A rental firm lends camera drones to surveyors, building inspectors and event crews. Customers carry them to site in a case, land them roughly and return them with chipped blades and bent legs. The firm wants a slim, upright, tube-bodied electric drone with two rotors one above the other and a steerable camera. One person should be able to unpack it, fly it and pack it by hand.

Some customers add their own sensor at the back. Its two M3 screws stand one above the other, 36 mm apart, with a four-pole M8 plug between them. Anyone beside the drone must be able to stop the rotors from the body. A blade or leg must be replaceable with hand tools, without opening the body.

The maker is a small machine shop that also prints plastics. It cannot lay up composites, and takes on at most four dedicated moulds or dies for a product.

| Need | Target or limit |
|---|---|
| Volume | 200 a year |
| Flight without added sensor | 24 min |
| Added sensor | 0.5 kg; 12 V, 0.8 A |
| Full thrust, with sensor | at least 1.5 times the weight |
| Mass, without sensor | at most 6 kg |
| Ready to fly | at most 1,000 mm high, 800 mm across |
| Packed | inside 1,100 × 400 × 250 mm |
| Wind | steerable at 10 m/s |
| Landing | 3 g on all feet; 30 N sideways on one foot, from any direction |
| Camera view | 120° to each side; from 20° above level to straight down |
| Recharge | within 2.5 h |
| Weather | dry, sunny, air up to 45 °C |
| Blade or leg change | within 10 min |

The designer's answer:

Flight time and mass set the scale. I budget 4.5 kg without the added sensor, but a first sum of the pieces comes nearer 5.1 kg, so I size thrust and landings for the heavier figure. With the sensor that is 5.6 kg, or 55 N. A 3 g landing puts roughly 40 N on each foot (3 × 5.6 × 9.81 / 4 = 41).

The rotors are 667 mm across. I expect a mean of 790 W, so 24 minutes takes 316 Wh. Twenty-four 21700 cells, twelve in series and two abreast, hold 43.2 V × 8.4 Ah = 363 Wh and weigh 1.6 kg. Hover power rises roughly as the diameter falls: 500 mm rotors would want about 1,050 W, and 24 minutes would then take 420 Wh.

**Steering two rotors on one mast**

Vanes in the downwash would leave the rotors simple. But tilting 50 N of thrust by 10°, some 0.24 m above the centre of mass, gives 50 × sin 10° × 0.24 = 2.1 N m. Vanes 0.2 m below that centre would need 10 N. In a 15 m/s downwash, at a lift coefficient of 0.8, that takes about 0.1 m² of vane for each direction, far too much to hang round a 100 mm tube that must fit a case. Two swashplates would work, but they add four feathering grips and their pitch links, all turning and all exposed to customers.

So I tilt each whole rotor. The mast stands still. Each rotor unit hangs on it by a cardan joint, and its hub is the outer half of a flat direct-drive motor. Motors in the body would need turning sleeves and a drive joint at each tilting rotor. Here only the hub turns, with its magnets and blades.

Two servos between the rotors push the upper ring, and two tie rods make the lower ring follow, so the rotors stay parallel. The servo arm is 39.8 mm long and the ring's lug stands 60 mm out, a leverage of 1.5. The servo's ±15° becomes ±10°, and its 1.35 N m rated and 4 N m stall torques become 2 and 6 N m. I estimate 1.8 N m at the rings in a 10 m/s wind, and 2.3 N m for a gyroscopic pulse at 60°/s. The pulse draws on the reserve above the rating, so the controller limits the rings to 60°/s.

Each motor gives 1.25 N m continuously and 1.8 N m at peak. Hover needs about 0.96 N m, or 1.05 with the sensor. At 130 rpm/V the peak takes 1.8 / 0.0735 = 24.5 A, within the 40 A controllers. Two 30 × 42 × 7 bearings carry each hub, their centres 7.9 mm apart. A servo stall loads each with 6 / 0.0079 = 760 N, against a static rating of 3.4 kN.

The blades fold on 6 mm posts. One weighs about 45 g with its centre some 175 mm out, so at 4,450 rpm it pulls 0.045 × 0.175 × 466² = 1.71 kN. The fork's two 3.25 mm cheeks bear that at 1,710 / (2 × 3.25 × 6) = 44 MPa. Without composite lay-up I mould them in glass-filled nylon, one mould for each hand and 400 blades from each a year. A spin test must prove them.

**A mast that must not sing**

The mast is 11.96 mm outside and 8 mm inside, and carries every lead of the rotor head. Six motor leads, two servo leads and the receiver's fill 41 % of the bore. All but the receiver's leave through one lined port, and none of them moves; each motor's own leads hang in a free bow outside.

Stiffness decides the material. Hover turns the rotors at 49 and 54 Hz. In tempered steel I estimate the first bending at around 70 Hz. Aluminium of the same size has a third of the stiffness and would come down toward 70 × √(71/210) = 41 Hz, too close beneath hover. Full throttle, at 74 Hz, still meets the steel mast's frequency for seconds. How far it then shakes has to be worked out before release, and the mast stiffened if its joints can't bear it.

**Pack, body and legs**

Twelve cells to a tier fit a 100 mm body. The shell could carry the legs, but 30 N outward at a foot makes 30 × 0.437 = 13.1 N m at the bracket and pulls the lower bracket screw with about 850 N. That is too much for a 2.6 mm printed wall under repeated landings. Four 7075 rails inside the shell take it instead, at 13.1 N m / 75 mm³ = 175 MPa through the screw holes. The two shells are ASA for sunlight, printed because 200 a year does not earn moulds of that size.

The legs are 12 × 1 mm 7075 tube. Square across a leg, the 30 N bends it with 30 × 0.447 = 13.4 N m at the end of its spigot: 13.4 N m / 88 mm³ = 152 MPa. A spring pin locks each leg open or folded.

Most other metal pieces are milled or turned from 6061, or 7075 where they are slender or wear. The can round the servos is two lengths of one extruded profile. With the blade moulds that makes three dedicated tools. Motors, servos, bearings, controllers, radio, gimbal motors and camera are bought.

The camera hangs below the body in a yoke with two hollow-shaft motors, on four gel mounts of 0.3 N/mm. With 0.14 kg on them they sag 1.1 mm and float at 15 Hz, well below the rotors.

**Building and mending it**

The lower shell takes the flight board, radio and sockets; then come the frame, upper shell, legs and battery. The head is built apart, from the mast's foot upward, with the controllers and power board last, and goes on with four screws. They lean outward by 6° so that a straight driver passes the rotors. The camera follows from below with the floor, and the blades go on last. Under the head, seven plugs and one nut free the battery. Blades come off with two hex keys, and a leg with two screws from outside. Spare blades must be kept in weight-matched pairs, and the rotor rebalanced. Longer or shorter trim screws in the hub do that, but how the imbalance is measured on site isn't settled yet.

On the power board, the servo, data and stop leads each have a plug of their own size or series. The two servo plugs can still be swapped, and so can the two motor plugs on the can, which crosses the controls, so a control check comes before the blades go on.

**Against the brief**

- Volume: 200 sets suit these processes, with three dedicated tools of the four allowed.
- Flight: 24 min uses 87 % of the pack; to be tested. The added sensor shortens it.
- Sensor: two M3 inserts 36 mm apart, with the M8 socket between them, 12 V behind a 1.1 A fuse; met. The 0.5 kg load on the printed shell is to be tested. With its centre 80 mm behind the axis, the sensor moves the centre of mass back by 0.5 × 80 / 5.6 = 7 mm, which takes about 2° of the 10° of tilt.
- Thrust: 57 + 37 = 94 N, 1.7 times 55 N; met by calculation while the pack gives 39 V. That is 3.25 V a cell at 26 A, which a nearly empty pack may not hold, so the thrust left then has to be worked out.
- Mass: 4.5 kg budgeted, perhaps 5.1; met either way.
- Open size: 905 mm high and 707 mm across the feet; met.
- Packed size: about 993 × 335 × 220 mm, with each rotor's blades swung to the same side; met. The folded legs reach 88 mm below their standing level.
- One person: blades and legs fold without tools, at 5.1 kg; unpacking and packing alone are to be tried.
- Wind: 1.8 of 2 N m, a thin margin; to be tested.
- Landing: tube and rail, at 152 and 175 MPa, stay below 7075-T6's yield of about 500 MPa in bending; the rail's notches under repeated landings, its twist and keyed ends, the hinge, the lock and the glued joint are to be tested.
- Camera: 150° each way, 30° up to straight down; met, though the legs stand in the picture on the diagonals, and the body's rim covers its upper part when the camera looks up. Whether such pictures serve the firm's customers is still to be asked.
- Recharge: 8.4 / 5 = 1.7 h plus the final taper; to be tested.
- Weather: the motors are open to the air, so dry use only. In 45 °C air, with full throttle and both servos stalled, I estimate one of the power board's two converters above its 150 °C limit; to be measured on the first board. By that estimate the 45 °C is missed, so this converter must give way to one with less loss before release. How much loss the board can shed in that heat has to be worked out first, and so has the cells' own heat in the closed, sunlit body.
- Stop button on the body: missed. It opens the motor supply, but the hand must reach in under the lower rotor, which turns some 350 mm above the button. So before release this stop needs a light pull, held along a leg down to its foot, that a person can work from beyond the blade tips. The present switch answers only to a push. A switch for the pull and the cord's run have to be worked out, so that neither the downwash nor a shaking leg trips it, which in flight would drop the aircraft.
- Blade or leg change: no opening of the body; the 10 minutes are to be tested, rebalancing included.

Three more weak spots remain. The mast's frequency needs a tap test. The battery cannot be swapped in the field. And with two rotors, losing one means losing the aircraft. At an event it could fall on people, so the controller must limit it to 10 m/s over the ground, and the operating instructions must keep bystanders at least 30 m away, and never nearer than it is high. At that speed it travels 10 × √(2 × 30 / 9.81) = 25 m while it falls 30 m. The model still has the converter that runs too hot, and lacks the stop's pull and the 10 m/s limit.

design.py (build123d, millimetres) builds the pieces and their assembly, and ends with product, the parts list, where each made piece names the folder of its shop programs. Its other words: bodies: what moves as one, the first standing still; joins: how the copies of a body hold; joints: a tree, each at 0 in the pose drawn; stops: copies that meet at the end of a range; loops: pins that close a linkage; cables: drawn only; order: each copy with the way it comes from, and how far; show: about six seconds of the product at work; yearly: how many are made in a year; spec: the ratings, loads, sizes and flows of such a product; drives: what moves each axis; tools: tool points with their payload; balances: it walks, flies, swims or balances. Part 1 of 4:

FILE: design.py
"""Coaxial-rotor cylindrical UAV.

Two pancake outrunners, each the hub of a folding two-blade rotor, hang on cardan joints on a fixed hollow mast.
Two servos in the can tilt the upper rotor, and two tie rods make the lower one follow.
The tube body holds the battery, the boards and a two-axis camera gimbal, and stands on four folding legs.
"""

import functools
import math

from build123d import *


# Fasteners; every screw into metal is set with threadlocker, and every race and dowel with retaining compound
PITCH = {2: 0.4, 2.5: 0.45, 3: 0.5, 4: 0.7, 5: 0.8}
CLEAR = {2: 2.4, 2.5: 2.9, 3: 3.4, 4: 4.5}
SOCKET_HEAD = {2: 3.8, 2.5: 4.5, 3: 5.5}
SOCKET_KEY = {2: 1.5, 2.5: 2, 3: 2.5}
SUNK_HEAD = 2.24  # ISO 10642 head, in diameters
PRESS, PLAY = 0.02, 0.05  # interference of dowels and races; clearance of close fits
LEAD = 0.3  # lead-in chamfers
BEDDING, CUT_PLAY = 0.25, 0.2  # for adhesive in a printed seat, and in a laser-cut hole
INSERT_HOLE, INSERT_L = 4, 4

# Heights above the feet
UPPER_Z, CAN_Z, LOWER_Z = 817, 762, 707  # cardan centres and the middle of the can
HEAD_Z, MAST_TOP = 591, 853  # the head stands on the rails
CAP_Z, NUT_Z = 577, 623
SEAM_Z, BODY_Z = 381, 146
SHELF_Z, WAIST_Z = 377, 279
BUTTON_Z, ANTENNA_Z, PLUG_Z, CAMERA_Z = 344, 199, 157, 118
DIAGONALS = (45, 135, 225, 315)
QUARTERS = (0, 90, 180, 270)

# Mast, of tube that is bought quenched and tempered. In flight it first bends at over 70 Hz; the faster rotor hovers at 54 Hz, and at 57 with the payload
MAST_BORE, MAST_D, MAST_ID = 12, 11.96, 8
MAST_LEDGE = 2.5
MAST_Z = HEAD_Z + MAST_LEDGE
MAST_TURN, LEAD_Z = 135, CAN_Z + 8  # all leads leave by one port, between the servos
PORT_W, PORT_H, PORT_Z = 7.5, 14.5, LEAD_Z - 1.5
DOG_D, DOG_L, KEY_SCREW_L = 2, 1.5, 6  # the screws that key things to the mast, and their points

# Lead guide: it lines the mast's port, and holds the sockets of motors and servos; z from LEAD_Z
LINER_T, LINER_FROM, GUIDE_PLAY = 0.8, 2.2, 0.1
SADDLE_FROM, SADDLE_R, SADDLE_W, SADDLE_H = 3.5, 7.5, 11.5, 20
GUIDE_FLOOR, GUIDE_WALL, GUIDE_FRAME = (-10, -7.5), 1.3, 7
MOTOR_SOCKET, MOTOR_MATED, MOTOR_SOCKET_AT = (13.3, 5.2, 13), 20.5, (-10, 15.5, 3.3)  # MR30; one above LEAD_Z, one below
SERVO_SOCKET, SERVO_MATED, SERVO_SOCKETS, SERVO_SOCKET_Z = (8, 4.5, 8), 13, [(-22.5, 12), (-22.5, 6)], -6

# Cardan joint; z is measured from its centre toward the hub
PIN_D, PIN_L, PIN_Y = 4, 10, 9.4
BUSH_D, BUSH_L, BUSH_FLANGE, BUSH_T = 5.5, 4.25, 7.5, 0.75
CARDAN_H = 7.5
BLOCK_L, BLOCK_W, BLOCK_R = 21, 16, 3
CARDAN_IN, CARDAN_OUT, CARDAN_IN_R, CARDAN_OUT_R = (22.6, 18.5), (31.2, 27.5), 4, 9
TRUNNION_L, TRUNNION_THREAD, TRUNNION_RELIEF, TRUNNION_SHANK, TRUNNION_DOG = 5.1, 3, 1.1, 4.4, 1.8
TRUNNION_KEY, TRUNNION_KEY_L = 2, 2.4
PIN_WAY = 4.4  # lets the trunnion screws and their key pass

# Spindle and rotor bearings
BEARING_ID, BEARING_OD, BEARING_W, BEARING_PRESS = 30, 42, 7, 0.01  # 6806
BEARING_Z = (8, 16)
PRELOAD = 0.1  # the shim is so much thinner than the hub's land, and the nut draws the inner rings together
SPINDLE_BORE, SPINDLE_TOP, JOURNAL_D, ABUTMENT_D = 26.4, 25.5, 29.99, 33
SKIRT_D, SKIRT_TOP, FLANGE_D, FLANGE_Z = 41.96, 7.5, 57, -4
ROOM_L, ROOM_W, ROOM_R, ROOM_TOP = 33, 29.1, 9.5, 6.6
SHIM_Z, SHIM_TOP = BEARING_Z[0] + BEARING_W, BEARING_Z[1] - PRELOAD
RING_NUT_Z = SHIM_TOP + BEARING_W
RING_NUT_H = SPINDLE_TOP - RING_NUT_Z
RING_NUT_D, RING_NUT_PITCH, RING_NUT_SLOT, RING_NUT_SLOT_R = 37, 0.75, 3.5, 16.8
RELIEF_D, RELIEF_W = 29, 1.1
FLANGE_SCREW_R, FLANGE_SCREW_AT, FLANGE_TAP = 24.7, 22.5, 6.5

# Tilt ring
RING_D, RING_H, RIM_T = 95, 13, 2.5
LUG_R, LUG_W, LUG_END, LUG_ROUND = 60, 17, 66.5, 6
LUG_SLOT, LUG_FLOOR, LUG_FILLET = 8.05, 52, 2.8
LUG_SINK_D, LUG_SINK = 4.8, 2.6
CORE_D, CORE_BORE, TOWER_BORE = 56, 42, 48.6
SPOKE_W, SPOKE_Z, WINDOW_R = 13, 2.5, 3.5
SPOKE_BUSH_R, SPOKE_BORE, SPOKE_HOLE, SPOKE_FLANGE = 33.5, 6, 8, 10  # the motor's leads are potted in a bush in the rear spoke

# Rotor motor, 72 x 10 stator, 24 slots, 28 poles
STATOR_D, STATOR_BORE, STATOR_FLAT, STATOR_Z, STACK = 72, 52, 25.4, 9.5, 10
STATOR_SEAT, SLOTS, POLES = 51.92, 24, 28
MAGNET_D, MAGNET_ID, MAGNET_Z, MAGNET_H = 79.92, 72.8, 9, 11

# Hub
HUB_D, HUB_Z, HUB_TOP = 85, 7.3, 25
ARM_W, ARM_Z, FOLD_R = 18, 9.5, 74
NOSE_T, NOSE_FROM = 13.2, 63
WAVE_BORE, WAVE_D, WAVE_SEAT, WAVE_SINK = 10.2, 16, 16.25, 0.5  # a light wave spring 10 x 16, centred by its seat, whose 30 N alone set the fold's friction
BLADE_Z = (ARM_Z + HUB_TOP) / 2
ARM_POCKET_R, ARM_POCKET_L, ARM_POCKET_W = 55.5, 9, 11
TRIM_R, TRIM_D, TRIM_L = 46.5, 5, 6  # blades are paired to 0.05 g; each rotor is then balanced to 2 g mm with longer or shorter trim screws
BELL_BORE, BELL_STEP, WEB_Z = 80, 76, 22.5
BOSS_D, BOSS_COLLAR, COLLAR_Z, HUB_LAND = 47.6, 56, 20.2, 39
VENT_IN, VENT_OUT, VENT_RIB, VENT_R = 28.5, 37, 15, 3.5  # the ribs stand on the diagonals, where the blades' pull leaves the bearing seats round

FOLD_PIN = 6
ROOT_W, ROOT_H, ROOT_END, ROOT_WEB, DRAFT = 21, 20, 14, 9.5, 1
FORK_PLAY, FORK_FLARE, FORK_FLARE_L = 0.3, 0.9, 3.5
FORK_GAP = NOSE_T + FORK_PLAY
WAVE_T = WAVE_SINK + FORK_PLAY
BLADE_EDGE = 0.8
BLADE_ROWS = [  # x, trailing and leading y, their heights, back, face, squareness
    (11, -9.6, 9.6, 0, 0, 9.3, 9.3, 1),
    (17, -10, 10, -1.5, 1.2, 8.4, 8.4, 0.8),
    (26, -12.5, 10.2, -6, 4.2, 5.2, 4.6, 0.3),
    (38, -20, 13, -7.8, 5.6, 2.9, 1.3, 0.05),
    (52, -30, 18, -7.9, 5.8, 2.9, 0.7, 0),
    (72, -36, 21, -7.6, 5.6, 2.8, 0.6, 0),
    (105, -35, 20, -6.2, 4.6, 2.6, 0.5, 0),
    (140, -32, 18, -4.6, 3.5, 2.3, 0.4, 0),
    (175, -28, 16, -3.5, 3, 2, 0.3, 0),
    (207, -24, 13, -2.3, 2.6, 1.6, 0.3, 0),
    (238, -19, 9, -1, 2.4, 1.2, 0.2, 0),
    (252, -15.5, 4.5, -0.2, 2.1, 0.9, 0.2, 0),
    (259.5, -12, -2, 0.5, 1.6, 0.5, 0.2, 0),
]
BLADE_STATIONS = 30
CUFF_CORE = [(ROOT_WEB, 15, 13), (18, 14.4, 11), (26, 13.4, 4.8), (33, 11, 1.6)]  # x, wide, high
CUFF_PITCH = 22

# Links
LINK_W, LINK_CHAMFER = 8, 1.4
EYE_D, EYE_T, EYE_FREE = 11, 4, 9.5
BALL_D, RACE_D, BALL_COLLAR, BALL_W = 6.5, 8, 4, 8
KNEE_Z, KNEE_D, KNEE_T, KNEE_SLOT = 14, 9, 2.5, 4.1  # the elbow's joint
KNEE_BALL, KNEE_RACE, KNEE_W, KNEE_PIN = 5.2, 6.4, 4, 2.5
ELBOW_R = 8.5
TIE_L, PUSHROD_L = UPPER_Z - LOWER_Z, UPPER_Z - CAN_Z - KNEE_Z

# Servo, about its axis, which runs along y; the two stand askew in the can, as mirror images
SERVO_TURN, SERVO_X, SERVO_RISE = 20, 16.6, 10
SERVO_W, SERVO_Y, SERVO_Z = 20, (-4, 21), (-30, 10)
EAR_W, EAR_L, EAR_Y, EAR_Z, EAR_X = 17, 54, (6.5, 9), (-34, 14), 5
HORN_D, HORN_Y, HORN_SCREW_R = 20, (-8.3, -4.3), 6.5
ARM_PLATE, ARM_HUB_X, ARM_SPOT = 4, 20.2, 7.5
CARRIER_T, CARRIER_HUB, CARRIER_BOSS, FINGER_T, FINGER_ROOT, CARRIER_R = 7, 8.3, 11, 7, 5.2, 1.8
LID_SCREWS = [(-13, 0), (0, 13)]

# Can
CAN_D, CAN_AF, CAN_H, CAN_WALL = 71, 62, 61, 1.2
CAN_SLOT_W, CAN_SLOT_Z = 12, -9  # runs up behind the link
CAN_PORT = (15.3, 13.8)  # at the back, for the motor plugs
CAN_SEAM, CAN_SCREW_Y, CAN_SCREW_Z = 0.2, 11, 26.3  # its halves part on the side flats, and come off for the servos
LID_T, LID_FLANGE, LID_RIM, LID_BOSS, LID_SKIN = 2.5, 1, 1.5, 18, 1.1
LID_LUG_T, LID_LUG_W, LID_LUG_H = 4, 4.8, 6.6
CAN_IN_R = 9
CARRIER_HOLE_Z = SERVO_RISE + EAR_Z[1] + LID_T - CAN_H / 2  # from the face that the lid lies on

# Dome
STEM_SEAT, STEM_SPIGOT, STEM_KEY_Z, STEM_SINK = 8.2, 12, -4, 0.4
STEM_BORE, STEM_THROAT, STEM_THROAT_L, DRILL_POINT = 5.5, 2.5, 7, 0.55  # the throat leaves a wall for the screw
STEM_NECK, STEM_H, PLATE_D, PLATE_T = 9.4, 31, 46, 2
STEM_FIT = (STEM_SEAT - PLAY) / 2
STEM_PROFILE = [(STEM_FIT - LEAD, -STEM_SPIGOT), (STEM_FIT, LEAD - STEM_SPIGOT), (STEM_FIT, 0), (STEM_NECK / 2, 0), (STEM_NECK / 2, 7), (9.2, STEM_H, 68), (PLATE_D / 2, STEM_H), (PLATE_D / 2, STEM_H + PLATE_T)]
DOME_R, DOME_H, DOME_WALL, DOME_LEDGE, DOME_RIM = 25.5, 20.5, 1.6, 1, 0.6

# Cap and collet nut; z from the lower edge of each
BODY_D = 100
CAP_BORE, CAP_SEAT = 100.6, 17
COLLET_THREAD, COLLET_SLIT, COLLET_SLIT_L = 18, 1.6, 8
CAP_H = 65
CAP_OUTSIDE = [(52.3, 0), (53.5, 13), (45, 26, -14.2), (19, 35), (9.2, 45.5, 17), (8.2, 45.5), (8.2, 47.6), (9, 48.4), (9, 55.6), (8, 56.6), (8, 60), (6.9, CAP_H)]
CAP_INSIDE = [(CAP_BORE / 2 + 0.5, 0), (CAP_BORE / 2, 0.5), (CAP_BORE / 2, CAP_SEAT), (39.8, CAP_SEAT), (39.8, 25.4), (14, 34.4), (10, 34.4)]
CAP_SINK_D, CAP_SINK_Z = 6, 7
CAP_SCREW_R, CAP_SCREW_LEAN = 44.3, 6  # they lean outward, so that a straight driver passes the rotors
NUT_D, NUT_AF, NUT_H, NUT_THREAD_L, NUT_MOUTH = 25, 23, 21, 11, 12.4
NUT_INSIDE = [(9.3, 0), (9, 0.3), (9, NUT_THREAD_L), (9.2, NUT_THREAD_L), (9.2, 14), (8, 14), (6.78, 19.5), (NUT_MOUTH / 2, 19.5), (NUT_MOUTH / 2, NUT_H)]

# Frame
BULKHEAD_D, BULKHEAD_T, BULKHEAD_HUB, BULKHEAD_H, BULKHEAD_KEY_Z = 100.5, 3, 22, 13, 8
BULKHEAD_WINDOW = (23.5, 17, 24)  # from the axis, long, wide
BULKHEAD_LUG, BULKHEAD_HOLE = (5.5, 3.5, 4), 3.6  # a pair of lugs keeps each rail from turning
FOOT_BUSH, FOOT_BUSH_FLANGE = 10, 13  # where the leads leave the mast
RAIL_R, RAIL_W, RAIL_T, RAIL_TAP = 43.8, 10, 6, 9
RAIL_SWELL, RAIL_SWELL_L, RAIL_LEAD = 2, 105, 0.6  # inward, where the legs bend it
RAIL_SLOT = RAIL_W + PLAY
SHELF_T, SHELF_D, SHELF_HOLE, SHELF_HOLE_R, CLINCH_HOLE = 2, 94.2, 20, 26, 5.4
CRADLE_FROM, CRADLE_W, CRADLE_H = 37.2, 18, 5  # under the shelf; each keys the foot of a rail
PACK_Z = SHELF_Z + SHELF_T
RAIL_Z = PACK_Z - CRADLE_H
RAIL_L = HEAD_Z - RAIL_Z
LOOM_R, LOOM_BORE, LOOM_HOLE, LOOM_FLANGE = 29, 12, 14, 16  # every plug passes these bushes
WAIST_D, WAIST_H, WAIST_WEB, WAIST_ARM, WAIST_LOBE, WAIST_BORE, WAIST_FILLET = 95.4, 8, 4, 21, 39, 20, 8
WAIST_SCREW_AT, WAIST_TAP = 8.4, 7
POST_L = SHELF_Z - CRADLE_H - WAIST_Z - WAIST_H
STACK_PITCH, RADIO_PITCH = 30.5, 44

# Shells
RIBBED_ID, POCKET_DEPTH, POST_ANGLE = 94.8, 1.2, 19
RIB_Z, BAY, BAYS, RIB_W, BRACE_W, BRACE_SPAN, BRACE_FLANK = 378, 52, 4, 6, 4.5, 60, 1.3
RIBBED_H, TONGUE_D, TONGUE_L, REBATE_D = HEAD_Z - SEAM_Z - 0.2, 97.2, 6, 97.8
FLOOR_T = 2.4
SMOOTH_ID, LEDGE_ID = 95.6, 94.2
SCOOP_X, SCOOP_FLAT, SCOOP_H, PANEL_T = 46.5, 26, 46, 2.5
RECESS_D, RECESS_Y = 27, 46
POWER_D, STOP_D, CHARGE_D, SMA_D, PANEL_PLAY = 19, 16, 11, 6.35, 0.3
SMA_SINK_D, SMA_SINK = 11, 1.8
PLUG_D, PLUG_HOLE, PLUG_SINK = 16, 12, 1.5
PAYLOAD_Z, PAYLOAD_PITCH, PAYLOAD_SEAT, PAYLOAD_SPOT = 238, 36, 49, 9  # two inserts at the back, with a socket between them
PAYLOAD_D, PAYLOAD_SINK_D, PAYLOAD_SINK = 8, 13, 2.5
FLOOR_SCREW_R, FLOOR_SCREW_AT, FLOOR_BOSS, FLOOR_BOSS_H = 43, 22.5, 8.4, 9.5

# Legs; about the pivot, with the leg along -z and x outward
LEG_D, LEG_WALL, LEG_L, LEG_SPLAY = 12, 1, 474, 35
FOOT_T, FOOT_L, FOOT_CORE, FOOT_RIB, FOOT_RIBS = 3, 10, 8.5, 10.5, (2.5, 5, 7.5)
SHOULDER_D, SHOULDER_Z, LEG_FROM, SPIGOT_D, SPIGOT_L = 15, 26, 30, 9.8, 30
HINGE_R = 58
HINGE_Z = (LEG_FROM + LEG_L + FOOT_T) * math.cos(math.radians(LEG_SPLAY)) + LEG_D / 2 * math.sin(math.radians(LEG_SPLAY))
LEG_FOLD = LEG_SPLAY + math.degrees(math.atan2(HINGE_R - (BODY_D + LEG_D) / 2, HINGE_Z - BODY_Z))  # until the tube lies on the body's lower rim
HINGE_PIN, TONGUE_T, KNUCKLE_R, KNUCKLE_PLAY = 4, 7, 5.5, 0.03
LOCK_R, LOCK_AT, LOCK_PIN, LOCK_BORE, LOCK_THREAD, LOCK_TRAVEL, LOCK_EAR = 17.5, 3, 3, 3.2, 6, 4, 4.5
BRACKET_W, BRACKET_SLOT, BRACKET_TOP, BRACKET_FACE = 16, 7.2, 446, 57
BRACKET_OUT, BRACKET_IN, ROOF_END, SLOT_TOP, SLOT_R = 8.5, 6.5, 7.5, 7, 1.8
BRACKET_SCREWS, BRACKET_SEAT, BRACKET_SINK_D = (432.5, 441), 53.5, 5.8
BRACKET_JAW = 4  # it straddles the rail, which so takes a side load at the foot
RAIL_FACE = RAIL_R + RAIL_T / 2

# Battery, 12S2P in two tiers
CELL_D, CELL_L, CELL_PITCH = 21.2, 70.2, 21.8
CELL_PAIRS = [[(-3, 1), (-3, -1)], [(-1, -1), (-1, -3)], [(1, -1), (1, -3)], [(3, 1), (3, -1)], [(1, 3), (1, 1)], [(-1, 3), (-1, 1)]]  # of a tier, in series from its plus end; in half pitches
BUS_T, BUS_W, BUS_TAB_W = 0.3, 14, 5
TRAY_D, TRAY_T, TRAY_H, TRAY_WEDGE, TRAY_WEDGE_R, TRAY_CHANNEL, TRAY_CHANNEL_R, TRAY_HOLE, TRAY_VENT = 93.6, 1.2, 10, 24, 34, 7, 29.5, 5, 9
TIER_H = CELL_L + 2 * (BUS_T + TRAY_T)
PACK_TOP = PACK_Z + 2 * TIER_H
ROD_L, WASHER_D, WASHER_T = 160, 12, 1
GUARD_D, GUARD_BORE, GUARD_H, GUARD_TERMINAL_X, GUARD_TERMINAL = 58, 14, 7, -11, (6, 26, 6)
CHARGE_PORT = (-17.5, 12)
PACK_LEAD_D, SENSE_D, SENSE_AT, EYE_PLAY = 4, 1, (1.1, 3.4), 0.2  # a sense wire rises from the edge of a bus, beside the middle of a vent
SENSE_BY_TAB, SENSE_BY_BUS = (0.5, 3.9), (2.2, 2.2)  # where silicone holds the lower tier's wires clear of the cut edges that they pass

# Boards
BOARD_T = 1.6
POWER_BOARD_D, POWER_BOARD_FLAT, POWER_BOARD_Y, POWER_BOARD_HOLE, POWER_POST = 90, 40.3, 41, 14, 15
POWER_BOARD_Z = HEAD_Z - POWER_POST  # its parts face down
POWER_SCREWS = [(37, 8), (-37, 8), (-37, -8), (37, -8)]
BATTERY_PORT, XT90_HOLE = (25, 0), 4.8
ESC_PORT, XT30_POLES, XT30_HOLE = (12.5, 31), (4.7, -0.3, -4.8), 2.7  # the one at the back; plus, minus and the signal pair
STOP_PORT = (4, 15.5)  # of a series of its own, so that no other lead can stand in for the stop switch
SERVO_POLES, SIGNAL_POLES, LOOM_POLES, BOARD_HOLE = 3, 4, 12, 3.2  # like plugs on a board have like pins
POWER_PORTS = {"roll servo": (3, -15.5, 0, SERVO_POLES), "pitch servo": (-8.5, -15.5, 0, SERVO_POLES), "receiver": (-14, 0, 90, SIGNAL_POLES),
               "battery data": (-7.5, 15.5, 0, SIGNAL_POLES), "payload": (4, 21.5, 0, SIGNAL_POLES), "loom": (-24.5, 24.5, 45, LOOM_POLES)}  # x, y, turn, poles
GUARD_PORTS = {"switch": (12, -17, 0, SIGNAL_POLES), "data": (12, 17, 0, SIGNAL_POLES)}
ESC_Y, ESC_SIZE, ESC_EAR, PAD_T = 25, (44, 22, 9), 25, 0.5
FLIGHT_BOARD_W, FLIGHT_BOARD_R = 50, 4
FLIGHT_PORTS = {"loom": (0, 21, 0, LOOM_POLES), "radio": (20.5, 0, 90, SIGNAL_POLES), "gimbal": (-20.5, 0, 90, SIGNAL_POLES)}
BUFFER_D, BUFFER_H, BUFFER_WAIST, BUFFER_STUD = 12, 12, 11, 4  # of gel; the gimbal floats on them at 15 Hz
BOARD_BUFFER_D, BOARD_BUFFER_H, BOARD_BUFFER_WAIST = 8, 8, 4  # and the flight board at 25 Hz; both are far under the rotors' 49 Hz
FLIGHT_BOARD_Z = WAIST_Z + WAIST_WEB + BOARD_BUFFER_H
RADIO_W, RADIO_H = 52, 12

# Gimbal
DRUM_D, DRUM_L, DRUM_WALL, DRUM_CAP_T, DRUM_SPIGOT = 30, 47, 1.8, 3, 2
DRUM_VENT, DRUM_VENT_X, DRUM_VENT_LEAN = (5, 1.2), 18.5, 20
POD_D, POD_FROM, POD_TO, POD_WALL, POD_RIM = 27, 24, 38, 1.6, 1
WINDOW_D, WINDOW_T, WINDOW_HOLE, WINDOW_Y, TILT_POSE = 13, 1, 10.5, 15.6, 10
NECK_D, NECK_TOP, NECK_Z, NECK_BORE, NECK_SEAT = 18, 33.5, 16, 5, 26.5
YOKE_Y, YOKE_H, YOKE_ARM, YOKE_ARM_T, YOKE_SCREW_Z = (17, 23), 16, 14, 4.5, 4.8
LEAD_SLOT_X, LEAD_SLOT_L, LEAD_SLOT_W, YOKE_SLOT_END = 33, 7, 2.4, 35
IDLER_ID, IDLER_OD, IDLER_W = 8, 16, 5  # 688
STUB_D, STUB_BORE, STUB_SHOULDER, CAMERA_POST = 7.99, 5, 9.5, 5.2
DRUM_BOSS, DRUM_BOSS_L, DRUM_NOTCH, DRUM_SINK, CAMERA_SINK = 5, 10, 5.6, 1.8, 2.5
LINER_BORE, LINER_FLANGE = 4, 7
TAPPING_D, TAPPING_PILOT, TAPPING_SINK, HEAD_SINK = 2.2, 1.75, 4.6, 4.2
CAMERA_W, CAMERA_Y, CAMERA_SCREW, DRUM_SCREW_R = 16, (-2, 8), (4, 6), 11.2
PAN_MOTOR, TILT_MOTOR = (28, 15), (23, 12.5)  # across, long
MOTOR_BASE_R, MOTOR_FACE_R, MOTOR_SCREW_AT = 8, 6, 30
GIMBAL_PLATE_Z, GIMBAL_PLATE_W, GIMBAL_PLATE_T = CAMERA_Z + NECK_TOP + PAN_MOTOR[1], 51, 1.5
ISOLATOR_R, FLOOR_HOLE = 29, 22
PLATE_BORE, PLATE_HOLE, PLATE_FLANGE = 5, 7, 10
DRIVER_Y, DRIVER_SIZE, DRIVER_SCREW, DRIVER_HOLE_Y = -25, (26, 20, 10), 9.5, -20

# Bought parts
TOOTH_W, YOKE_R, SHOE_T, SLOT_OPENING = 3.4, 28.6, 1.2, 1.8  # stator
COIL_R, COIL_W, COIL_END = (29, 34.6), 6.4, 2.5
MAGNET_T, MAGNET_W = 1.8, 6.6
POST_HEAD, POST_HEAD_T, POST_SLEEVE, POST_SCREW = 12, 1.5, 20, 10  # the blades' binding posts
SPLINE_D, SPLINE_L = 6, 4
RECEIVER_W, RECEIVER_T, PATCH_T = 25, 3.5, 4
JACK_L, JACK_NOSE_D, JACK_NOSE_L, JACK_GRIP = 12, 4, 6, 9  # the receiver's round plug and socket
ESC_BASE = 2
XT90_SIZE, XT90_POLES, XT90_SOCKET_H, XT90_MATED = (10.4, 21), 10.9, 13, 26
XT30_SOCKET, XT30_MATED = (15, 6, 9), 18
PH_PITCH, PH_W, PH_H, PH_MATED = 2, 4.5, 6, 8  # JST PH
PICO_SOCKET, PICO_MATED = (6.75, 3.2, 4.2), 5.5  # Molex PicoBlade, 4 poles
POWER_SWITCH = (POWER_D, 22, 16.5, 0.3, 30, 22)  # barrel, head, button, its height, depth, nut
STOP_SWITCH = (STOP_D, 18, 10, 7.1, 22, 19)
SWITCH_HEAD_T, SWITCH_TRAVEL, SWITCH_THREAD, PANEL_NUT_T = 2, 2.5, 12, 3
CHARGE_HEAD, CHARGE_HEAD_T, CHARGE_L, CHARGE_NUT = 13, 3.5, 14, 14
CHARGE_TAG = 4  # from the pin's solder tag to the sleeve's
PAYLOAD_HEAD, PAYLOAD_L, PAYLOAD_NUT, PAYLOAD_THREAD = 11, 12, 11, 0.5
SMA_AF, SMA_FLANGE, SMA_TAIL, SMA_NUT_T, SMA_END, SMA_PITCH = 8, 2, 6, 1.7, 61, 0.706  # 1/4-36
ANTENNA_HEX, ANTENNA_AF, ANTENNA_NECK, ANTENNA_R = (57, 77), 11, 9, 87
WHIP_D, WHIP_TIP, WHIP_FOOT, WHIP_TAPER, WHIP_L = 12, 6, 7.5, 55, 154
PLUG_HEAD, PLUG_L = 15.5, 9.5
PLUNGER_PITCH, PLUNGER_AF, PLUNGER_HEX, KNOB_D, KNOB_END = 0.75, 8, 7, 9, 24
CHEEK_T = (BRACKET_W - BRACKET_SLOT) / 2
MOTOR_BASE_T, MOTOR_FACE_T, MOTOR_GAP, MOTOR_TAP = 4, 4, 0.3, 3.6  # gimbal motors
LENS_D, LENS_Y = 8, -11.5
BUSH_RIM = 1  # cable bushes
BEND = 3.3  # of cables, in diameters


def polar(r, angle, *rest):
    return (r * math.cos(math.radians(angle)), r * math.sin(math.radians(angle)), *rest)


def outline(points, plane=Plane.XY):
    """A closed sketch. A third number is the radius of the arc that arrives at that point, clockwise if positive."""
    with BuildSketch(plane) as sketch:
        with BuildLine():
            for a, b in zip(points, [*points[1:], points[0]]):
                RadiusArc(a[:2], b[:2], b[2]) if len(b) > 2 else Line(a[:2], b[:2])
        make_face()
    return sketch.sketch


def backward(points):
    """The same run of lines and arcs from its other end."""
    turned = points[::-1]
    return [turned[0][:2], *((*b[:2], -a[2]) if len(a) > 2 else b[:2] for a, b in zip(turned, turned[1:]))]


def at_radius(shapes, radius):
    return [v for v in shapes if abs(math.hypot(v.X, v.Y) - radius) < 1e-3]


def near(vertices, *points):
    return [min(vertices, key=lambda v: math.hypot(v.X - x, v.Y - y)) for x, y in points]


def rims(part, radius):
    return [e for e in part.edges().filter_by(GeomType.CIRCLE) if abs(e.radius - radius) < 1e-4]


def facing(point, way):
    """The place at a point whose z points that way."""
    return Plane(origin=point, z_dir=way).location


def blind_tap(d, depth):
    """What tap and core drill take out below z = 0."""
    core, deep = (d - PITCH[d]) / 2, depth + 2 * PITCH[d]
    with BuildPart() as hole:
        revolve(outline([(0, 1), (d / 2, 1), (d / 2, -depth), (core, -depth), (core, -deep), (0, -deep - 0.6 * core)], Plane.XZ), axis=Axis.Z)
    return hole.part


UP, DOWN = (Align.CENTER, Align.CENTER, Align.MIN), (Align.CENTER, Align.CENTER, Align.MAX)
OUTWARD = (Align.MIN, Align.CENTER)
LOCK_HOLES = [(LOCK_R * math.sin(math.radians(a)), -LOCK_R * math.cos(math.radians(a))) for a in (LOCK_AT, LOCK_AT + LEG_FOLD)]  # open, folded
FLANGE_SCREWS = [polar(FLANGE_SCREW_R, FLANGE_SCREW_AT + a) for a in QUARTERS]
RAIL_PLACES = [polar(RAIL_R, a) for a in DIAGONALS]
FLOOR_SCREWS = [polar(FLOOR_SCREW_R, FLOOR_SCREW_AT + a) for a in QUARTERS]
ISOLATORS = [polar(ISOLATOR_R, a) for a in DIAGONALS]
ESC_SCREWS = [(x, y) for y in (ESC_Y, -ESC_Y) for x in (ESC_EAR, -ESC_EAR)]
DRIVER_SCREWS = [(x, DRIVER_Y) for x in (DRIVER_SCREW, -DRIVER_SCREW)]
PLATE_BUSHES = [(0, 0), (0, DRIVER_HOLE_Y)]
BASE_SCREWS = [polar(MOTOR_BASE_R, MOTOR_SCREW_AT + 120 * k) for k in range(3)]
FACE_SCREWS = [polar(MOTOR_FACE_R, MOTOR_SCREW_AT + 120 * k) for k in range(3)]
WAIST_ANGLES = [a + side * WAIST_SCREW_AT for a in DIAGONALS for side in (-1, 1)]
CARRIER_Z = [CAN_Z + SERVO_RISE + z for z in EAR_Z]
CARRIER_KEY = MAST_TURN + 180
CAN_SCREWS = [((x * CAN_AF / 2, y * CAN_SCREW_Y, z * CAN_SCREW_Z), (x, 0, 0)) for y in (-1, 1) for x in (1, -1) for z in (1, -1)]  # place, way out
LID_LUGS = [(Vector(CAN_AF / 2 - CAN_WALL, y * CAN_SCREW_Y, CAN_SCREW_Z - CAN_H / 2).rotate(Axis.Z, a), polar(1, a, 0)) for a in QUARTERS for y in (-1, 1)]
MAST_KEYS = [*[(a, z) for z in (UPPER_Z, LOWER_Z, HEAD_Z + BULKHEAD_KEY_Z) for a in (0, 180)], *[(CARRIER_KEY, z) for z in CARRIER_Z]]  # angle, height
STEM_KEY = (90, MAST_TOP + STEM_KEY_Z)
LUG_SCREW_WAYS = {0: (0, -1, 0), 90: (1, 0, 0), 180: (0, -1, 0), 270: (1, 0, 0)}  # the side on which each lug's screw head lies
SPINDLE_OUTSIDE = [(FLANGE_D / 2, -RING_H / 2), (FLANGE_D / 2, FLANGE_Z), (SKIRT_D / 2, FLANGE_Z), (SKIRT_D / 2, SKIRT_TOP - 0.5), (SKIRT_D / 2 - 0.5, SKIRT_TOP), (ABUTMENT_D / 2, SKIRT_TOP),
                   (ABUTMENT_D / 2, BEARING_Z[0]), (JOURNAL_D / 2, BEARING_Z[0]), (JOURNAL_D / 2, SPINDLE_TOP - LEAD), (JOURNAL_D / 2 - LEAD, SPINDLE_TOP)]
BULKHEAD_OUTSIDE = [(BULKHEAD_D / 2, 0), (BULKHEAD_D / 2, BULKHEAD_T - 0.5), (BULKHEAD_D / 2 - 0.5, BULKHEAD_T), (BULKHEAD_HUB / 2 + 2, BULKHEAD_T), (BULKHEAD_HUB / 2, BULKHEAD_T + 2, 2),
                    (BULKHEAD_HUB / 2, BULKHEAD_H - 0.5), (BULKHEAD_HUB / 2 - 0.5, BULKHEAD_H)]
BULKHEAD_INSIDE = [(MAST_BORE / 2 + LEAD, BULKHEAD_H), (MAST_BORE / 2, BULKHEAD_H - LEAD), (MAST_BORE / 2, MAST_LEDGE), ((FOOT_BUSH + PLAY) / 2, MAST_LEDGE), ((FOOT_BUSH + PLAY) / 2, 0)]
TRUNNION_PROFILE = [(DOG_D / 2 - 0.2, -TRUNNION_SHANK - TRUNNION_DOG), (DOG_D / 2, 0.2 - TRUNNION_SHANK - TRUNNION_DOG), (DOG_D / 2, -TRUNNION_SHANK), (TRUNNION_THREAD / 2 - LEAD, -TRUNNION_SHANK),
                    (TRUNNION_THREAD / 2, LEAD - TRUNNION_SHANK), (TRUNNION_THREAD / 2, -TRUNNION_RELIEF), (1.15, -TRUNNION_RELIEF), (1.15, 0), (PIN_D / 2, 0), (PIN_D / 2, TRUNNION_L)]
CAP_SCREW = Pos(CAP_SCREW_R, 0, 0) * Rot(0, CAP_SCREW_LEAN, 0)  # where it enters the rail
CAP_SCREWS = [Rot(0, 0, a) * CAP_SCREW for a in DIAGONALS]
BULKHEAD_HOLES = [polar(CAP_SCREW_R + BULKHEAD_T / 2 * math.tan(math.radians(CAP_SCREW_LEAN)), a) for a in DIAGONALS]
SERVO = Rot(0, 0, SERVO_TURN) * Pos(SERVO_X, 0, SERVO_RISE)  # the roll servo, from the middle of the can
SERVO_PAIR = [SERVO, Rot(0, 0, 90 - SERVO_TURN) * Pos(-SERVO_X, 0, SERVO_RISE)]
HORN_SCREWS = [polar(HORN_SCREW_R, a) for a in DIAGONALS]
FINGER_HOLES = [servo * facing((x, EAR_Y[1], CARRIER_HOLE_Z - SERVO_RISE), (0, -1, 0)) for servo in SERVO_PAIR for x in (EAR_X, -EAR_X)]
PAYLOAD_INSERTS = [PAYLOAD_Z + way * PAYLOAD_PITCH / 2 for way in (1, -1)]
TILT_FRAME = Plane(origin=(0, 0, 0), x_dir=(0, 1, 0), z_dir=(1, 0, 0))  # looks along the tilt axis


# ---- Mast and dome


def make_mast():
    with BuildPart() as mast:
        Cylinder(MAST_D / 2, MAST_TOP - MAST_Z, align=UP)
        with Locations((0, 0, MAST_TOP - MAST_Z)):
            CounterBoreHole(MAST_ID / 2, STEM_SEAT / 2, STEM_SPIGOT + 1)
        with BuildSketch(Plane.YZ):
            with Locations((0, PORT_Z - MAST_Z)):
                SlotOverall(PORT_H, PORT_W, rotation=90)
        extrude(amount=MAST_D, mode=Mode.SUBTRACT)
        keys = [facing(polar(MAST_D / 2, a - MAST_TURN, z - MAST_Z), polar(1, a - MAST_TURN, 0)) for a, z in (*MAST_KEYS, STEM_KEY)]
        with Locations(*keys[:-1]):
            Hole((DOG_D + PLAY) / 2, depth=MAST_D / 2)
        with Locations(keys[-1]):
            CounterSinkHole(CLEAR[2] / 2, SUNK_HEAD * 2 / 2 + STEM_SINK, depth=MAST_D / 2, counter_sink_angle=90)
    return mast.part


def make_lead_guide():
    (x, y, rise), (wide, thick, _), (low, high) = MOTOR_SOCKET_AT, MOTOR_SOCKET, GUIDE_FLOOR
    port = Plane(origin=(0, 0, PORT_Z - LEAD_Z), x_dir=(0, 0, 1), z_dir=polar(1, MAST_TURN, 0))
    margin = 2 * GUIDE_WALL + BEDDING
    with BuildPart() as guide:
        with BuildSketch(port.offset(SADDLE_FROM)):
            Rectangle(SADDLE_H, SADDLE_W)
        extrude(amount=SADDLE_R)
        Cylinder(SADDLE_R, 2 * SADDLE_H, mode=Mode.INTERSECT)
        extrude(Pos(0, 0, low) * outline([polar(MAST_BORE / 2, MAST_TURN - 45), (x + wide / 2, y + 1), (x - wide / 2, y + 1), SERVO_SOCKETS[0], SERVO_SOCKETS[1], polar(MAST_BORE / 2, MAST_TURN + 45)]), amount=high - low, dir=(0, 0, 1))
        Cylinder(MAST_BORE / 2 + PLAY, 2 * SADDLE_H, mode=Mode.SUBTRACT)
        with BuildSketch(port.offset(LINER_FROM)):  # the liner, which keeps the leads off both edges of the port
            SlotOverall(PORT_H - 2 * GUIDE_PLAY, PORT_W - 2 * GUIDE_PLAY)
        extrude(amount=MAST_BORE / 2 + 0.5 - LINER_FROM)
        with BuildSketch(port):
            SlotOverall(PORT_H - 2 * (GUIDE_PLAY + LINER_T), PORT_W - 2 * (GUIDE_PLAY + LINER_T))
        extrude(amount=SADDLE_R, mode=Mode.SUBTRACT)
        Cylinder(MAST_ID / 2 - GUIDE_PLAY, 2 * SADDLE_H, mode=Mode.SUBTRACT)
        with Locations((x, y, low)):
            Box(wide + margin, GUIDE_FRAME, rise + (thick + margin) / 2 - low, align=(Align.CENTER, Align.MIN, Align.MIN))
        with Locations(*[(*at, SERVO_SOCKET_Z) for at in SERVO_SOCKETS]):
            Box(SERVO_SOCKET[0] + margin, SERVO_SOCKET[1] + margin, GUIDE_FRAME, align=DOWN)
            Box(SERVO_SOCKET[0] + BEDDING, SERVO_SOCKET[1] + BEDDING, GUIDE_FRAME, align=DOWN, mode=Mode.SUBTRACT)
        with Locations((x, y, rise), (x, y, -rise)):
            Box(wide + BEDDING, GUIDE_FRAME, thick + BEDDING, align=(Align.CENTER, Align.MIN, Align.CENTER), mode=Mode.SUBTRACT)
    return guide.part


def make_stem():
    """Its plate is the ground plane of the receiver's patch antenna; one screw clocks and holds it."""
    bore, throat = STEM_BORE / 2, STEM_THROAT / 2
    inside = [(bore, STEM_H + PLATE_T), (bore, 0), (throat, -DRILL_POINT), (throat, DRILL_POINT - STEM_THROAT_L), (bore, -STEM_THROAT_L), (bore, -STEM_SPIGOT)]
    with BuildPart() as stem:
        revolve(outline([*STEM_PROFILE, *inside], Plane.XZ), axis=Axis.Z)
        with Locations(facing((0, 0, STEM_KEY_Z), polar(1, STEM_KEY[0], 0))):
            Cylinder(2 / 2, STEM_SEAT, align=UP, mode=Mode.SUBTRACT)
    return stem.part


def make_dome():
    with BuildPart() as dome:
        with Locations((0, 0, DOME_H - DOME_R)):
            Sphere(DOME_R)
        split(bisect_by=Plane.XY)
        fillet(dome.faces().sort_by(Axis.Z)[0].edges(), DOME_RIM)
        inner, ledge = DOME_R - DOME_WALL, PLATE_D / 2 - DOME_LEDGE
        spring = DOME_H - DOME_R + math.sqrt(inner**2 - ledge**2)
        revolve(outline([(0, 0), (PLATE_D / 2 + BEDDING, 0), (PLATE_D / 2 + BEDDING, PLATE_T), (ledge, PLATE_T), (ledge, spring), (0, DOME_H - DOME_WALL, -inner)], Plane.XZ), axis=Axis.Z, mode=Mode.SUBTRACT)
    return dome.part


# ---- Rotor unit; the lower one is the upper one turned over


def make_trunnion_block():
    """Bonded on the mast, and keyed there by the points of the trunnion screws."""
    with BuildPart() as block:
        with BuildSketch():
            RectangleRounded(BLOCK_L, BLOCK_W, BLOCK_R)
            Circle(MAST_BORE / 2, mode=Mode.SUBTRACT)
        extrude(amount=CARDAN_H / 2, both=True)
        chamfer(rims(block, MAST_BORE / 2), LEAD)
        Cylinder(TRUNNION_THREAD / 2, 2 * BLOCK_L, rotation=(0, 90, 0), mode=Mode.SUBTRACT)
    return block.part


def make_trunnion_screw():
    """The cardan ring rocks on its head; its shoulder seats on the block, and so sets the depth of its point."""
    with BuildPart() as screw:
        revolve(outline([(0, TRUNNION_PROFILE[0][1]), *TRUNNION_PROFILE, (0, TRUNNION_L)], Plane.XZ), axis=Axis.Z)
        add(hexagon(TRUNNION_KEY, TRUNNION_L - TRUNNION_KEY_L, TRUNNION_L), mode=Mode.SUBTRACT)
    return screw.part


def make_cardan_ring():
    with BuildPart() as ring:
        with BuildSketch():
            RectangleRounded(*CARDAN_OUT, CARDAN_OUT_R)
            RectangleRounded(*CARDAN_IN, CARDAN_IN_R, mode=Mode.SUBTRACT)
        extrude(amount=CARDAN_H / 2, both=True)
        Cylinder((BUSH_D - PRESS) / 2, 2 * CARDAN_OUT[0], rotation=(0, 90, 0), mode=Mode.SUBTRACT)
        Cylinder((PIN_D - PRESS) / 2, 2 * CARDAN_OUT[1], rotation=(90, 0, 0), mode=Mode.SUBTRACT)
    return ring.part


def make_spindle():
    with BuildPart() as spindle:
        revolve(outline([(SPINDLE_BORE / 2, -RING_H / 2), *SPINDLE_OUTSIDE, (SPINDLE_BORE / 2 + LEAD, SPINDLE_TOP), (SPINDLE_BORE / 2, SPINDLE_TOP - LEAD)], Plane.XZ), axis=Axis.Z)
        with BuildSketch(Plane.XY.offset(RING_NUT_Z - PRELOAD)):  # relief of the nut's thread
            Circle(BEARING_OD / 2)
            Circle(RELIEF_D / 2, mode=Mode.SUBTRACT)
        extrude(amount=-RELIEF_W, mode=Mode.SUBTRACT)
        with BuildSketch(Plane.XY.offset(ROOM_TOP)):  # room for the cardan ring
            RectangleRounded(ROOM_L, ROOM_W, ROOM_R)
        extrude(amount=-2 * RING_H, mode=Mode.SUBTRACT)
        Cylinder(PIN_WAY / 2, FLANGE_D, rotation=(0, 90, 0), mode=Mode.SUBTRACT)
        Cylinder((BUSH_D - PRESS) / 2, FLANGE_D, rotation=(90, 0, 0), mode=Mode.SUBTRACT)
        with Locations(*[facing((x, y, -RING_H / 2), (0, 0, -1)) for x, y in FLANGE_SCREWS]):
            CounterSinkHole(CLEAR[2.5] / 2, SUNK_HEAD * 2.5 / 2, depth=FLANGE_Z + RING_H / 2, counter_sink_angle=90)
    return spindle.part


def make_bearing_nut():
    """With four notches for a pin socket."""
    with BuildPart() as nut:
        with BuildSketch():
            Circle(RING_NUT_D / 2)
            Circle(BEARING_ID / 2, mode=Mode.SUBTRACT)
            with PolarLocations(RING_NUT_SLOT_R, 4):
                SlotOverall(2 * RING_NUT_SLOT, RING_NUT_SLOT, align=OUTWARD, mode=Mode.SUBTRACT)
        extrude(amount=RING_NUT_H)
    return nut.part


def make_tilt_ring():
    rim = RING_D / 2 - RIM_T
    with BuildPart() as ring:
        with BuildSketch() as plan:
            Circle(RING_D / 2)
            for angle in QUARTERS[:2]:
                Rectangle(2 * LUG_END, LUG_W, rotation=angle)
            fillet(at_radius(plan.vertices(), RING_D / 2), LUG_FILLET)
        extrude(amount=RING_H / 2, both=True)
        fillet([e for e in ring.edges().filter_by(Plane.XY) if max(abs(e.center().X), abs(e.center().Y)) > LUG_END - 0.01], LUG_ROUND)
        with BuildSketch():  # clevis slots
            with PolarLocations(LUG_END, 4):
                RectangleRounded(2 * (LUG_END - LUG_FLOOR), LUG_SLOT, LUG_FILLET)
        extrude(amount=RING_H, both=True, mode=Mode.SUBTRACT)
        with BuildSketch() as windows:
            Circle(rim)
            Circle(CORE_D / 2, mode=Mode.SUBTRACT)
            for angle in QUARTERS[:2]:
                Rectangle(RING_D, SPOKE_W, rotation=angle, mode=Mode.SUBTRACT)
            fillet(windows.vertices(), WINDOW_R)
        extrude(amount=RING_H, both=True, mode=Mode.SUBTRACT)
        with BuildSketch(Plane.XY.offset(SPOKE_Z)):
            Circle(rim)
            Circle(CORE_D / 2, mode=Mode.SUBTRACT)
        extrude(amount=-RING_H, mode=Mode.SUBTRACT)
        with Locations((0, 0, FLANGE_Z)):
            Cylinder(rim - 1, RING_H, align=DOWN, mode=Mode.SUBTRACT)
            Cylinder(CORE_D / 2, STATOR_Z - FLANGE_Z, align=UP)
        with BuildSketch(Plane.XY.offset(STATOR_Z)):  # stator seat, with a flat for the torque
            Circle(STATOR_SEAT / 2)
            with Locations((STATOR_FLAT - 0.04, 0)):
                Rectangle(STACK, STATOR_BORE, align=OUTWARD, mode=Mode.SUBTRACT)
        extrude(amount=STACK)
        Hole(CORE_BORE / 2)
        with Locations((0, 0, SKIRT_TOP)):
            Cylinder(TOWER_BORE / 2, RING_H, align=UP, mode=Mode.SUBTRACT)
        chamfer(min(rims(ring, CORE_BORE / 2), key=lambda e: e.center().Z), 0.5)
        with Locations((0, SPOKE_BUSH_R, 0)):
            Hole((SPOKE_HOLE + PLAY) / 2)
        Cylinder(PIN_WAY / 2, 2 * LUG_R, rotation=(0, 90, 0), mode=Mode.SUBTRACT)
        with Locations(*[facing((x, y, FLANGE_Z), (0, 0, -1)) for x, y in FLANGE_SCREWS]):
            add(blind_tap(2.5, FLANGE_TAP), mode=Mode.SUBTRACT)
        for angle, way in LUG_SCREW_WAYS.items():
            with Locations(facing(Vector(polar(LUG_R, angle, 0)) + Vector(way) * LUG_W / 2, way)):
                CounterBoreHole(CLEAR[2.5] / 2, LUG_SINK_D / 2, LUG_SINK, depth=LUG_W / 2)
                Hole(2.5 / 2, depth=LUG_W + 1)
    return ring.part

def make_hub():
    with BuildPart() as hub:
        with Locations((0, 0, HUB_Z)):
            Cylinder(HUB_D / 2, HUB_TOP - HUB_Z, align=UP)
        with BuildSketch(Plane.XY.offset(ARM_Z)) as plan:
            Circle(HUB_D / 2)
            SlotCenterToCenter(2 * FOLD_R, ARM_W)
            fillet(at_radius(plan.vertices(), HUB_D / 2), VENT_R)
        extrude(amount=HUB_TOP - ARM_Z)
        for side in (1, -1):  # the noses are let into the blades' forks
            with BuildSketch(Plane.XY.offset(BLADE_Z + side * NOSE_T / 2)):
                with PolarLocations(NOSE_FROM, 2):
                    Rectangle(2 * ARM_W, 2 * ARM_W, align=OUTWARD)
            extrude(amount=side * NOSE_T, mode=Mode.SUBTRACT)
        top_seat, seat = BEARING_Z[1], (BEARING_OD - BEARING_PRESS) / 2
        room = [(0, HUB_Z), (BELL_BORE / 2 + 0.5, HUB_Z), (BELL_BORE / 2, HUB_Z + 0.5), (BELL_BORE / 2, MAGNET_Z + MAGNET_H), (BELL_STEP / 2, MAGNET_Z + MAGNET_H), (BELL_STEP / 2, WEB_Z),
                (BOSS_COLLAR / 2, WEB_Z), (BOSS_COLLAR / 2, COLLAR_Z), (BOSS_D / 2, COLLAR_Z), (BOSS_D / 2, BEARING_Z[0]), (seat + LEAD, BEARING_Z[0]), (seat, BEARING_Z[0] + LEAD),
                (seat, SHIM_Z), (HUB_LAND / 2, SHIM_Z), (HUB_LAND / 2, top_seat), (seat, top_seat), (seat, HUB_TOP - LEAD), (seat + LEAD, HUB_TOP), (0, HUB_TOP)]
        revolve(outline(room, Plane.XZ), axis=Axis.Z, mode=Mode.SUBTRACT)
        with BuildSketch(Plane.XY.offset(HUB_TOP)) as vents:
            Circle(VENT_OUT)
            Circle(VENT_IN, mode=Mode.SUBTRACT)
            for angle in DIAGONALS[:2]:
                Rectangle(HUB_D, VENT_RIB, rotation=angle, mode=Mode.SUBTRACT)
            fillet(vents.vertices(), VENT_R)
            with PolarLocations(ARM_POCKET_R, 2):
                RectangleRounded(ARM_POCKET_L, ARM_POCKET_W, VENT_R)
        extrude(amount=-HUB_TOP, mode=Mode.SUBTRACT)
        with PolarLocations(TRIM_R, 2):
            Hole(TRIM_D / 2)
        with Locations(*[(x, 0, BLADE_Z + NOSE_T / 2) for x in (FOLD_R, -FOLD_R)]):
            CounterBoreHole(FOLD_PIN / 2, WAVE_SEAT / 2, WAVE_SINK)
    return hub.part


def blade_stations():
    """The rows at even steps, on curves that never overshoot them."""
    rows = BLADE_ROWS
    steps = [math.dist(a[:3], b[:3]) for a, b in zip(rows, rows[1:])]
    rates = [[(v - u) / h for u, v in zip(a, b)] for a, b, h in zip(rows, rows[1:], steps)]
    slopes = [rates[0], *([2 * p * q / (p + q) if p * q > 0 else 0 for p, q in zip(a, b)] for a, b in zip(rates, rates[1:])), rates[-1]]
    stations = []
    for i in range(BLADE_STATIONS):
        s, k = i * sum(steps) / (BLADE_STATIONS - 1), 0
        while k < len(steps) - 1 and s > steps[k]:
            s, k = s - steps[k], k + 1
        t, h = s / steps[k], steps[k]
        stations.append([(1 + 2 * t) * (1 - t) ** 2 * a + t * (1 - t) ** 2 * h * p + t * t * (3 - 2 * t) * b + t * t * (t - 1) * h * q for a, b, p, q in zip(rows[k], rows[k + 1], slopes[k], slopes[k + 1])])
    return stations


def blade_section(x, tail, nose, tail_z, nose_z, back, face, square):
    """An aerofoil, blended toward the cuff's rounded square."""
    turns = [math.pi * k / 14 for k in range(15)]
    sides = []
    for thick, side in ((back, 1), (face, -1)):
        points = []
        for turn in turns:
            c = (1 - math.cos(turn)) / 2  # share of the chord, from the nose
            foil = 2.6 * math.sqrt(c) * (1 - c)
            full = math.sin(turn) * (1 + 0.45 * math.cos(turn) ** 2)
            points.append(Vector(x, nose + (tail - nose) * c, nose_z + (tail_z - nose_z) * c + side * (BLADE_EDGE / 2 + thick * (square * full + (1 - square) * foil))))
        sides.append(Edge.make_spline(points, parameters=turns))
    return Wire([sides[0], Edge.make_line(sides[0] @ 1, sides[1] @ 1), sides[1], Edge.make_line(sides[1] @ 0, sides[0] @ 0)])


def blade_blank():
    """Root block and aerofoil, before the fork is opened."""
    half = ROOT_W / 2
    root = [(ROOT_END, half), (ROOT_END, -half), (0, -half), (-half, 0, half), (0, half, half)]
    with BuildPart() as blank:
        extrude(outline(root), amount=ROOT_H / 2, taper=DRAFT)
        mirror(about=Plane.XY)
        add(Solid.make_loft([blade_section(*row) for row in blade_stations()]))
    return blank.part


def blade_fork():
    """The fork's gap, with a mouth that rides over the wave washer, and the hollow of the cuff."""
    cheek = [(ROOT_WEB, FORK_GAP / 2), (FORK_FLARE_L - ROOT_W / 2, FORK_GAP / 2), (-ROOT_W / 2, FORK_GAP / 2 + FORK_FLARE), (-3 * ROOT_W, FORK_GAP / 2 + FORK_FLARE)]
    with BuildPart() as fork:
        extrude(outline([*cheek, *[(x, -z) for x, z in cheek[::-1]]], Plane.XZ), amount=ROOT_W, both=True)
        for x, wide, high in CUFF_CORE:
            with BuildSketch(Plane.YZ.offset(x)):
                Ellipse(wide / 2, high / 2, rotation=CUFF_PITCH)
        loft(ruled=True)
    return fork.part


@functools.cache
def make_upper_blade():
    with BuildPart() as blade:
        add(blade_blank())
        add(blade_fork(), mode=Mode.SUBTRACT)
        Hole(FOLD_PIN / 2)
    return blade.part


def make_lower_blade():
    with BuildPart() as blade:
        add(make_upper_blade())
        mirror(about=Plane.XZ, mode=Mode.REPLACE)
    return blade.part


# ---- Links and servo can; a link's pin lies along y


def link_section():
    with BuildSketch() as section:
        Rectangle(LINK_W, LINK_W)
        chamfer(section.vertices(), LINK_CHAMFER)
    return section.sketch


def link_eye(across, length):
    """An eye about the origin on a neck that runs down to -length."""
    with BuildSketch(Plane.XZ) as eye:
        Circle(across / 2)
        Rectangle(LINK_W, length, align=(Align.CENTER, Align.MAX))
        fillet([v for v in at_radius(eye.vertices(), across / 2) if v.Y < -0.1], 3.5)
    return eye.sketch


def make_tie_rod():
    with BuildPart() as rod:
        extrude(Pos(0, 0, EYE_FREE - TIE_L / 2) * link_section(), amount=TIE_L - 2 * EYE_FREE)
        extrude(Pos(0, 0, TIE_L / 2) * link_eye(EYE_D, EYE_FREE), amount=EYE_T / 2, both=True)
        mirror(about=Plane.XY)
        with Locations((0, 0, TIE_L / 2), (0, 0, -TIE_L / 2)):
            Cylinder((RACE_D - PRESS) / 2, LINK_W, rotation=(90, 0, 0), mode=Mode.SUBTRACT)
    return rod.part


def make_pushrod():
    with BuildPart() as rod:
        with BuildSketch(Plane.XZ):
            Circle(LINK_W / 2)
            Rectangle(LINK_W, PUSHROD_L - EYE_FREE, align=(Align.CENTER, Align.MIN))
        extrude(amount=LINK_W / 2, both=True)
        extrude(link_section(), amount=PUSHROD_L, both=True, mode=Mode.INTERSECT)
        extrude(Pos(0, 0, PUSHROD_L) * link_eye(EYE_D, EYE_FREE), amount=EYE_T / 2, both=True)
        with BuildSketch(Plane.YZ):
            RectangleRounded(KNEE_SLOT, KNEE_D + 3, SLOT_R)
        extrude(amount=LINK_W, both=True, mode=Mode.SUBTRACT)
        Cylinder((KNEE_PIN - PRESS) / 2, 2 * LINK_W, rotation=(90, 0, 0), mode=Mode.SUBTRACT)
        with Locations((0, 0, PUSHROD_L)):
            Cylinder((RACE_D - PRESS) / 2, LINK_W, rotation=(90, 0, 0), mode=Mode.SUBTRACT)
    return rod.part


def make_servo_arm():
    """About the middle of the can. Its hub lies askew, on the roll servo's horn."""
    half, bend, hub = LINK_W / 2, LUG_R - ELBOW_R, HORN_D / 2
    flank = Vector(ARM_HUB_X, SERVO_RISE) + Vector(polar(hub, 225))
    seat, face = (Plane(SERVO * facing((0, y, 0), (0, -1, 0))) for y in (HORN_Y[0], HORN_Y[0] - ARM_PLATE))
    with BuildPart() as arm:
        with BuildSketch(Plane.XZ) as side:
            add(outline([(flank.X, half), (flank.X, flank.Y), (flank.X + flank.Y + half, -half), (bend, -half), (LUG_R + half, ELBOW_R, -ELBOW_R - half), (LUG_R + half, KNEE_Z), (LUG_R - half, KNEE_Z), (LUG_R - half, ELBOW_R),
                         (bend, half, ELBOW_R - half)]))
            for place, d in (((LUG_R, KNEE_Z), KNEE_D), ((ARM_HUB_X, SERVO_RISE), HORN_D)):
                with Locations(place):
                    Circle(d / 2)
            fillet(near(side.vertices(), (LUG_R - half, KNEE_Z - 2), (LUG_R + half, KNEE_Z - 2), (ARM_HUB_X + hub, half)), 3.5)
        extrude(amount=HORN_D)
        split(bisect_by=face, keep=Keep.BOTTOM)
        extrude(Plane.XZ * side.sketch_local, amount=half, both=True)
        split(bisect_by=seat)
        for way in (1, -1):  # the tongue that enters the pushrod's fork
            with BuildSketch(Plane.XZ.offset(way * KNEE_T / 2)):
                with Locations((LUG_R, ELBOW_R)):
                    Rectangle(2 * KNEE_D, 2 * KNEE_D, align=(Align.CENTER, Align.MIN))
            extrude(amount=way * half, mode=Mode.SUBTRACT)
        with Locations(*[SERVO * facing((x, HORN_Y[0] - ARM_PLATE, z), (0, -1, 0)) for x, z in HORN_SCREWS]):
            Cylinder(ARM_SPOT / 2, ARM_PLATE, align=UP, mode=Mode.SUBTRACT)
            CounterSinkHole(CLEAR[2.5] / 2, SUNK_HEAD * 2.5 / 2, depth=ARM_PLATE, counter_sink_angle=90)
        with Locations((LUG_R, 0, KNEE_Z)):
            Cylinder((KNEE_RACE - PRESS) / 2, LINK_W, rotation=(90, 0, 0), mode=Mode.SUBTRACT)
    return arm.part


def make_pitch_arm():
    with BuildPart() as arm:
        add(make_servo_arm())
        mirror(about=Plane.XZ, mode=Mode.REPLACE)
    return arm.part


def make_servo_carrier():
    """One finger for an ear of each servo. It is symmetric, and so fits either end of the can."""
    hub, (_, front), tip = CARRIER_HUB, EAR_Y, SERVO_X + EAR_W / 2
    finger = [tuple(Vector(corner).rotate(Axis.Z, SERVO_TURN))[:2] for corner in ((hub, 2), (FINGER_ROOT, front), (tip, front), (tip, front + FINGER_T), (1, front + FINGER_T))]
    half = [tuple(Vector(CARRIER_BOSS, 4).rotate(Axis.Z, CARRIER_KEY))[:2], *finger]
    with BuildPart() as carrier:
        with BuildSketch() as plan:
            add(outline([*half, *[(-y, -x) for x, y in half[::-1]]]))
            fillet(plan.vertices(), CARRIER_R)
            Circle(MAST_BORE / 2, mode=Mode.SUBTRACT)
            with Locations(*LID_SCREWS):
                Circle(2.5 / 2, mode=Mode.SUBTRACT)
        extrude(amount=-CARRIER_T)
        chamfer(rims(carrier, MAST_BORE / 2), LEAD)
        with Locations(*FINGER_HOLES):
            Cylinder(3 / 2, FINGER_T, align=DOWN, mode=Mode.SUBTRACT)
        with Locations(facing((0, 0, CARRIER_HOLE_Z), polar(1, CARRIER_KEY, 0))):
            Cylinder(3 / 2, CARRIER_BOSS, align=UP, mode=Mode.SUBTRACT)
    return carrier.part


def can_plan(inset):
    """A round with four flats."""
    with BuildSketch() as plan:
        Circle(CAN_D / 2 - inset)
        Rectangle(CAN_AF - 2 * inset, CAN_AF - 2 * inset, mode=Mode.INTERSECT)
        if inset:
            fillet(plan.vertices(), CAN_IN_R + CAN_WALL - inset)
    return plan.sketch


def can_half(screws, side):
    with BuildPart() as half:
        with BuildSketch():
            add(can_plan(0))
            add(can_plan(CAN_WALL), mode=Mode.SUBTRACT)
            with Locations((0, side * (CAN_D + CAN_SEAM) / 2)):
                Rectangle(CAN_D, CAN_D, mode=Mode.INTERSECT)
        extrude(amount=CAN_H / 2 - LID_FLANGE, both=True)
        with BuildSketch(Plane.YZ, Plane.XZ):
            with Locations((0, CAN_SLOT_Z)):
                RectangleRounded(CAN_SLOT_W, CAN_H, SLOT_R, align=(Align.CENTER, Align.MIN))
        extrude(amount=CAN_D, mode=Mode.SUBTRACT)
        with Locations(*[facing(*screw) for screw in screws]):
            CounterSinkHole(CLEAR[2] / 2, SUNK_HEAD * 2 / 2, depth=CAN_WALL, counter_sink_angle=90)
    return half.part


def make_can_front():
    return can_half(CAN_SCREWS[:4], -1)


def make_can_back():
    with BuildPart() as back:
        add(can_half(CAN_SCREWS[4:], 1))
        with BuildSketch(Plane.XZ):
            with Locations((MOTOR_SOCKET_AT[0], LEAD_Z - CAN_Z)):
                RectangleRounded(*CAN_PORT, SLOT_R)
        extrude(amount=-CAN_D, mode=Mode.SUBTRACT)
    return back.part
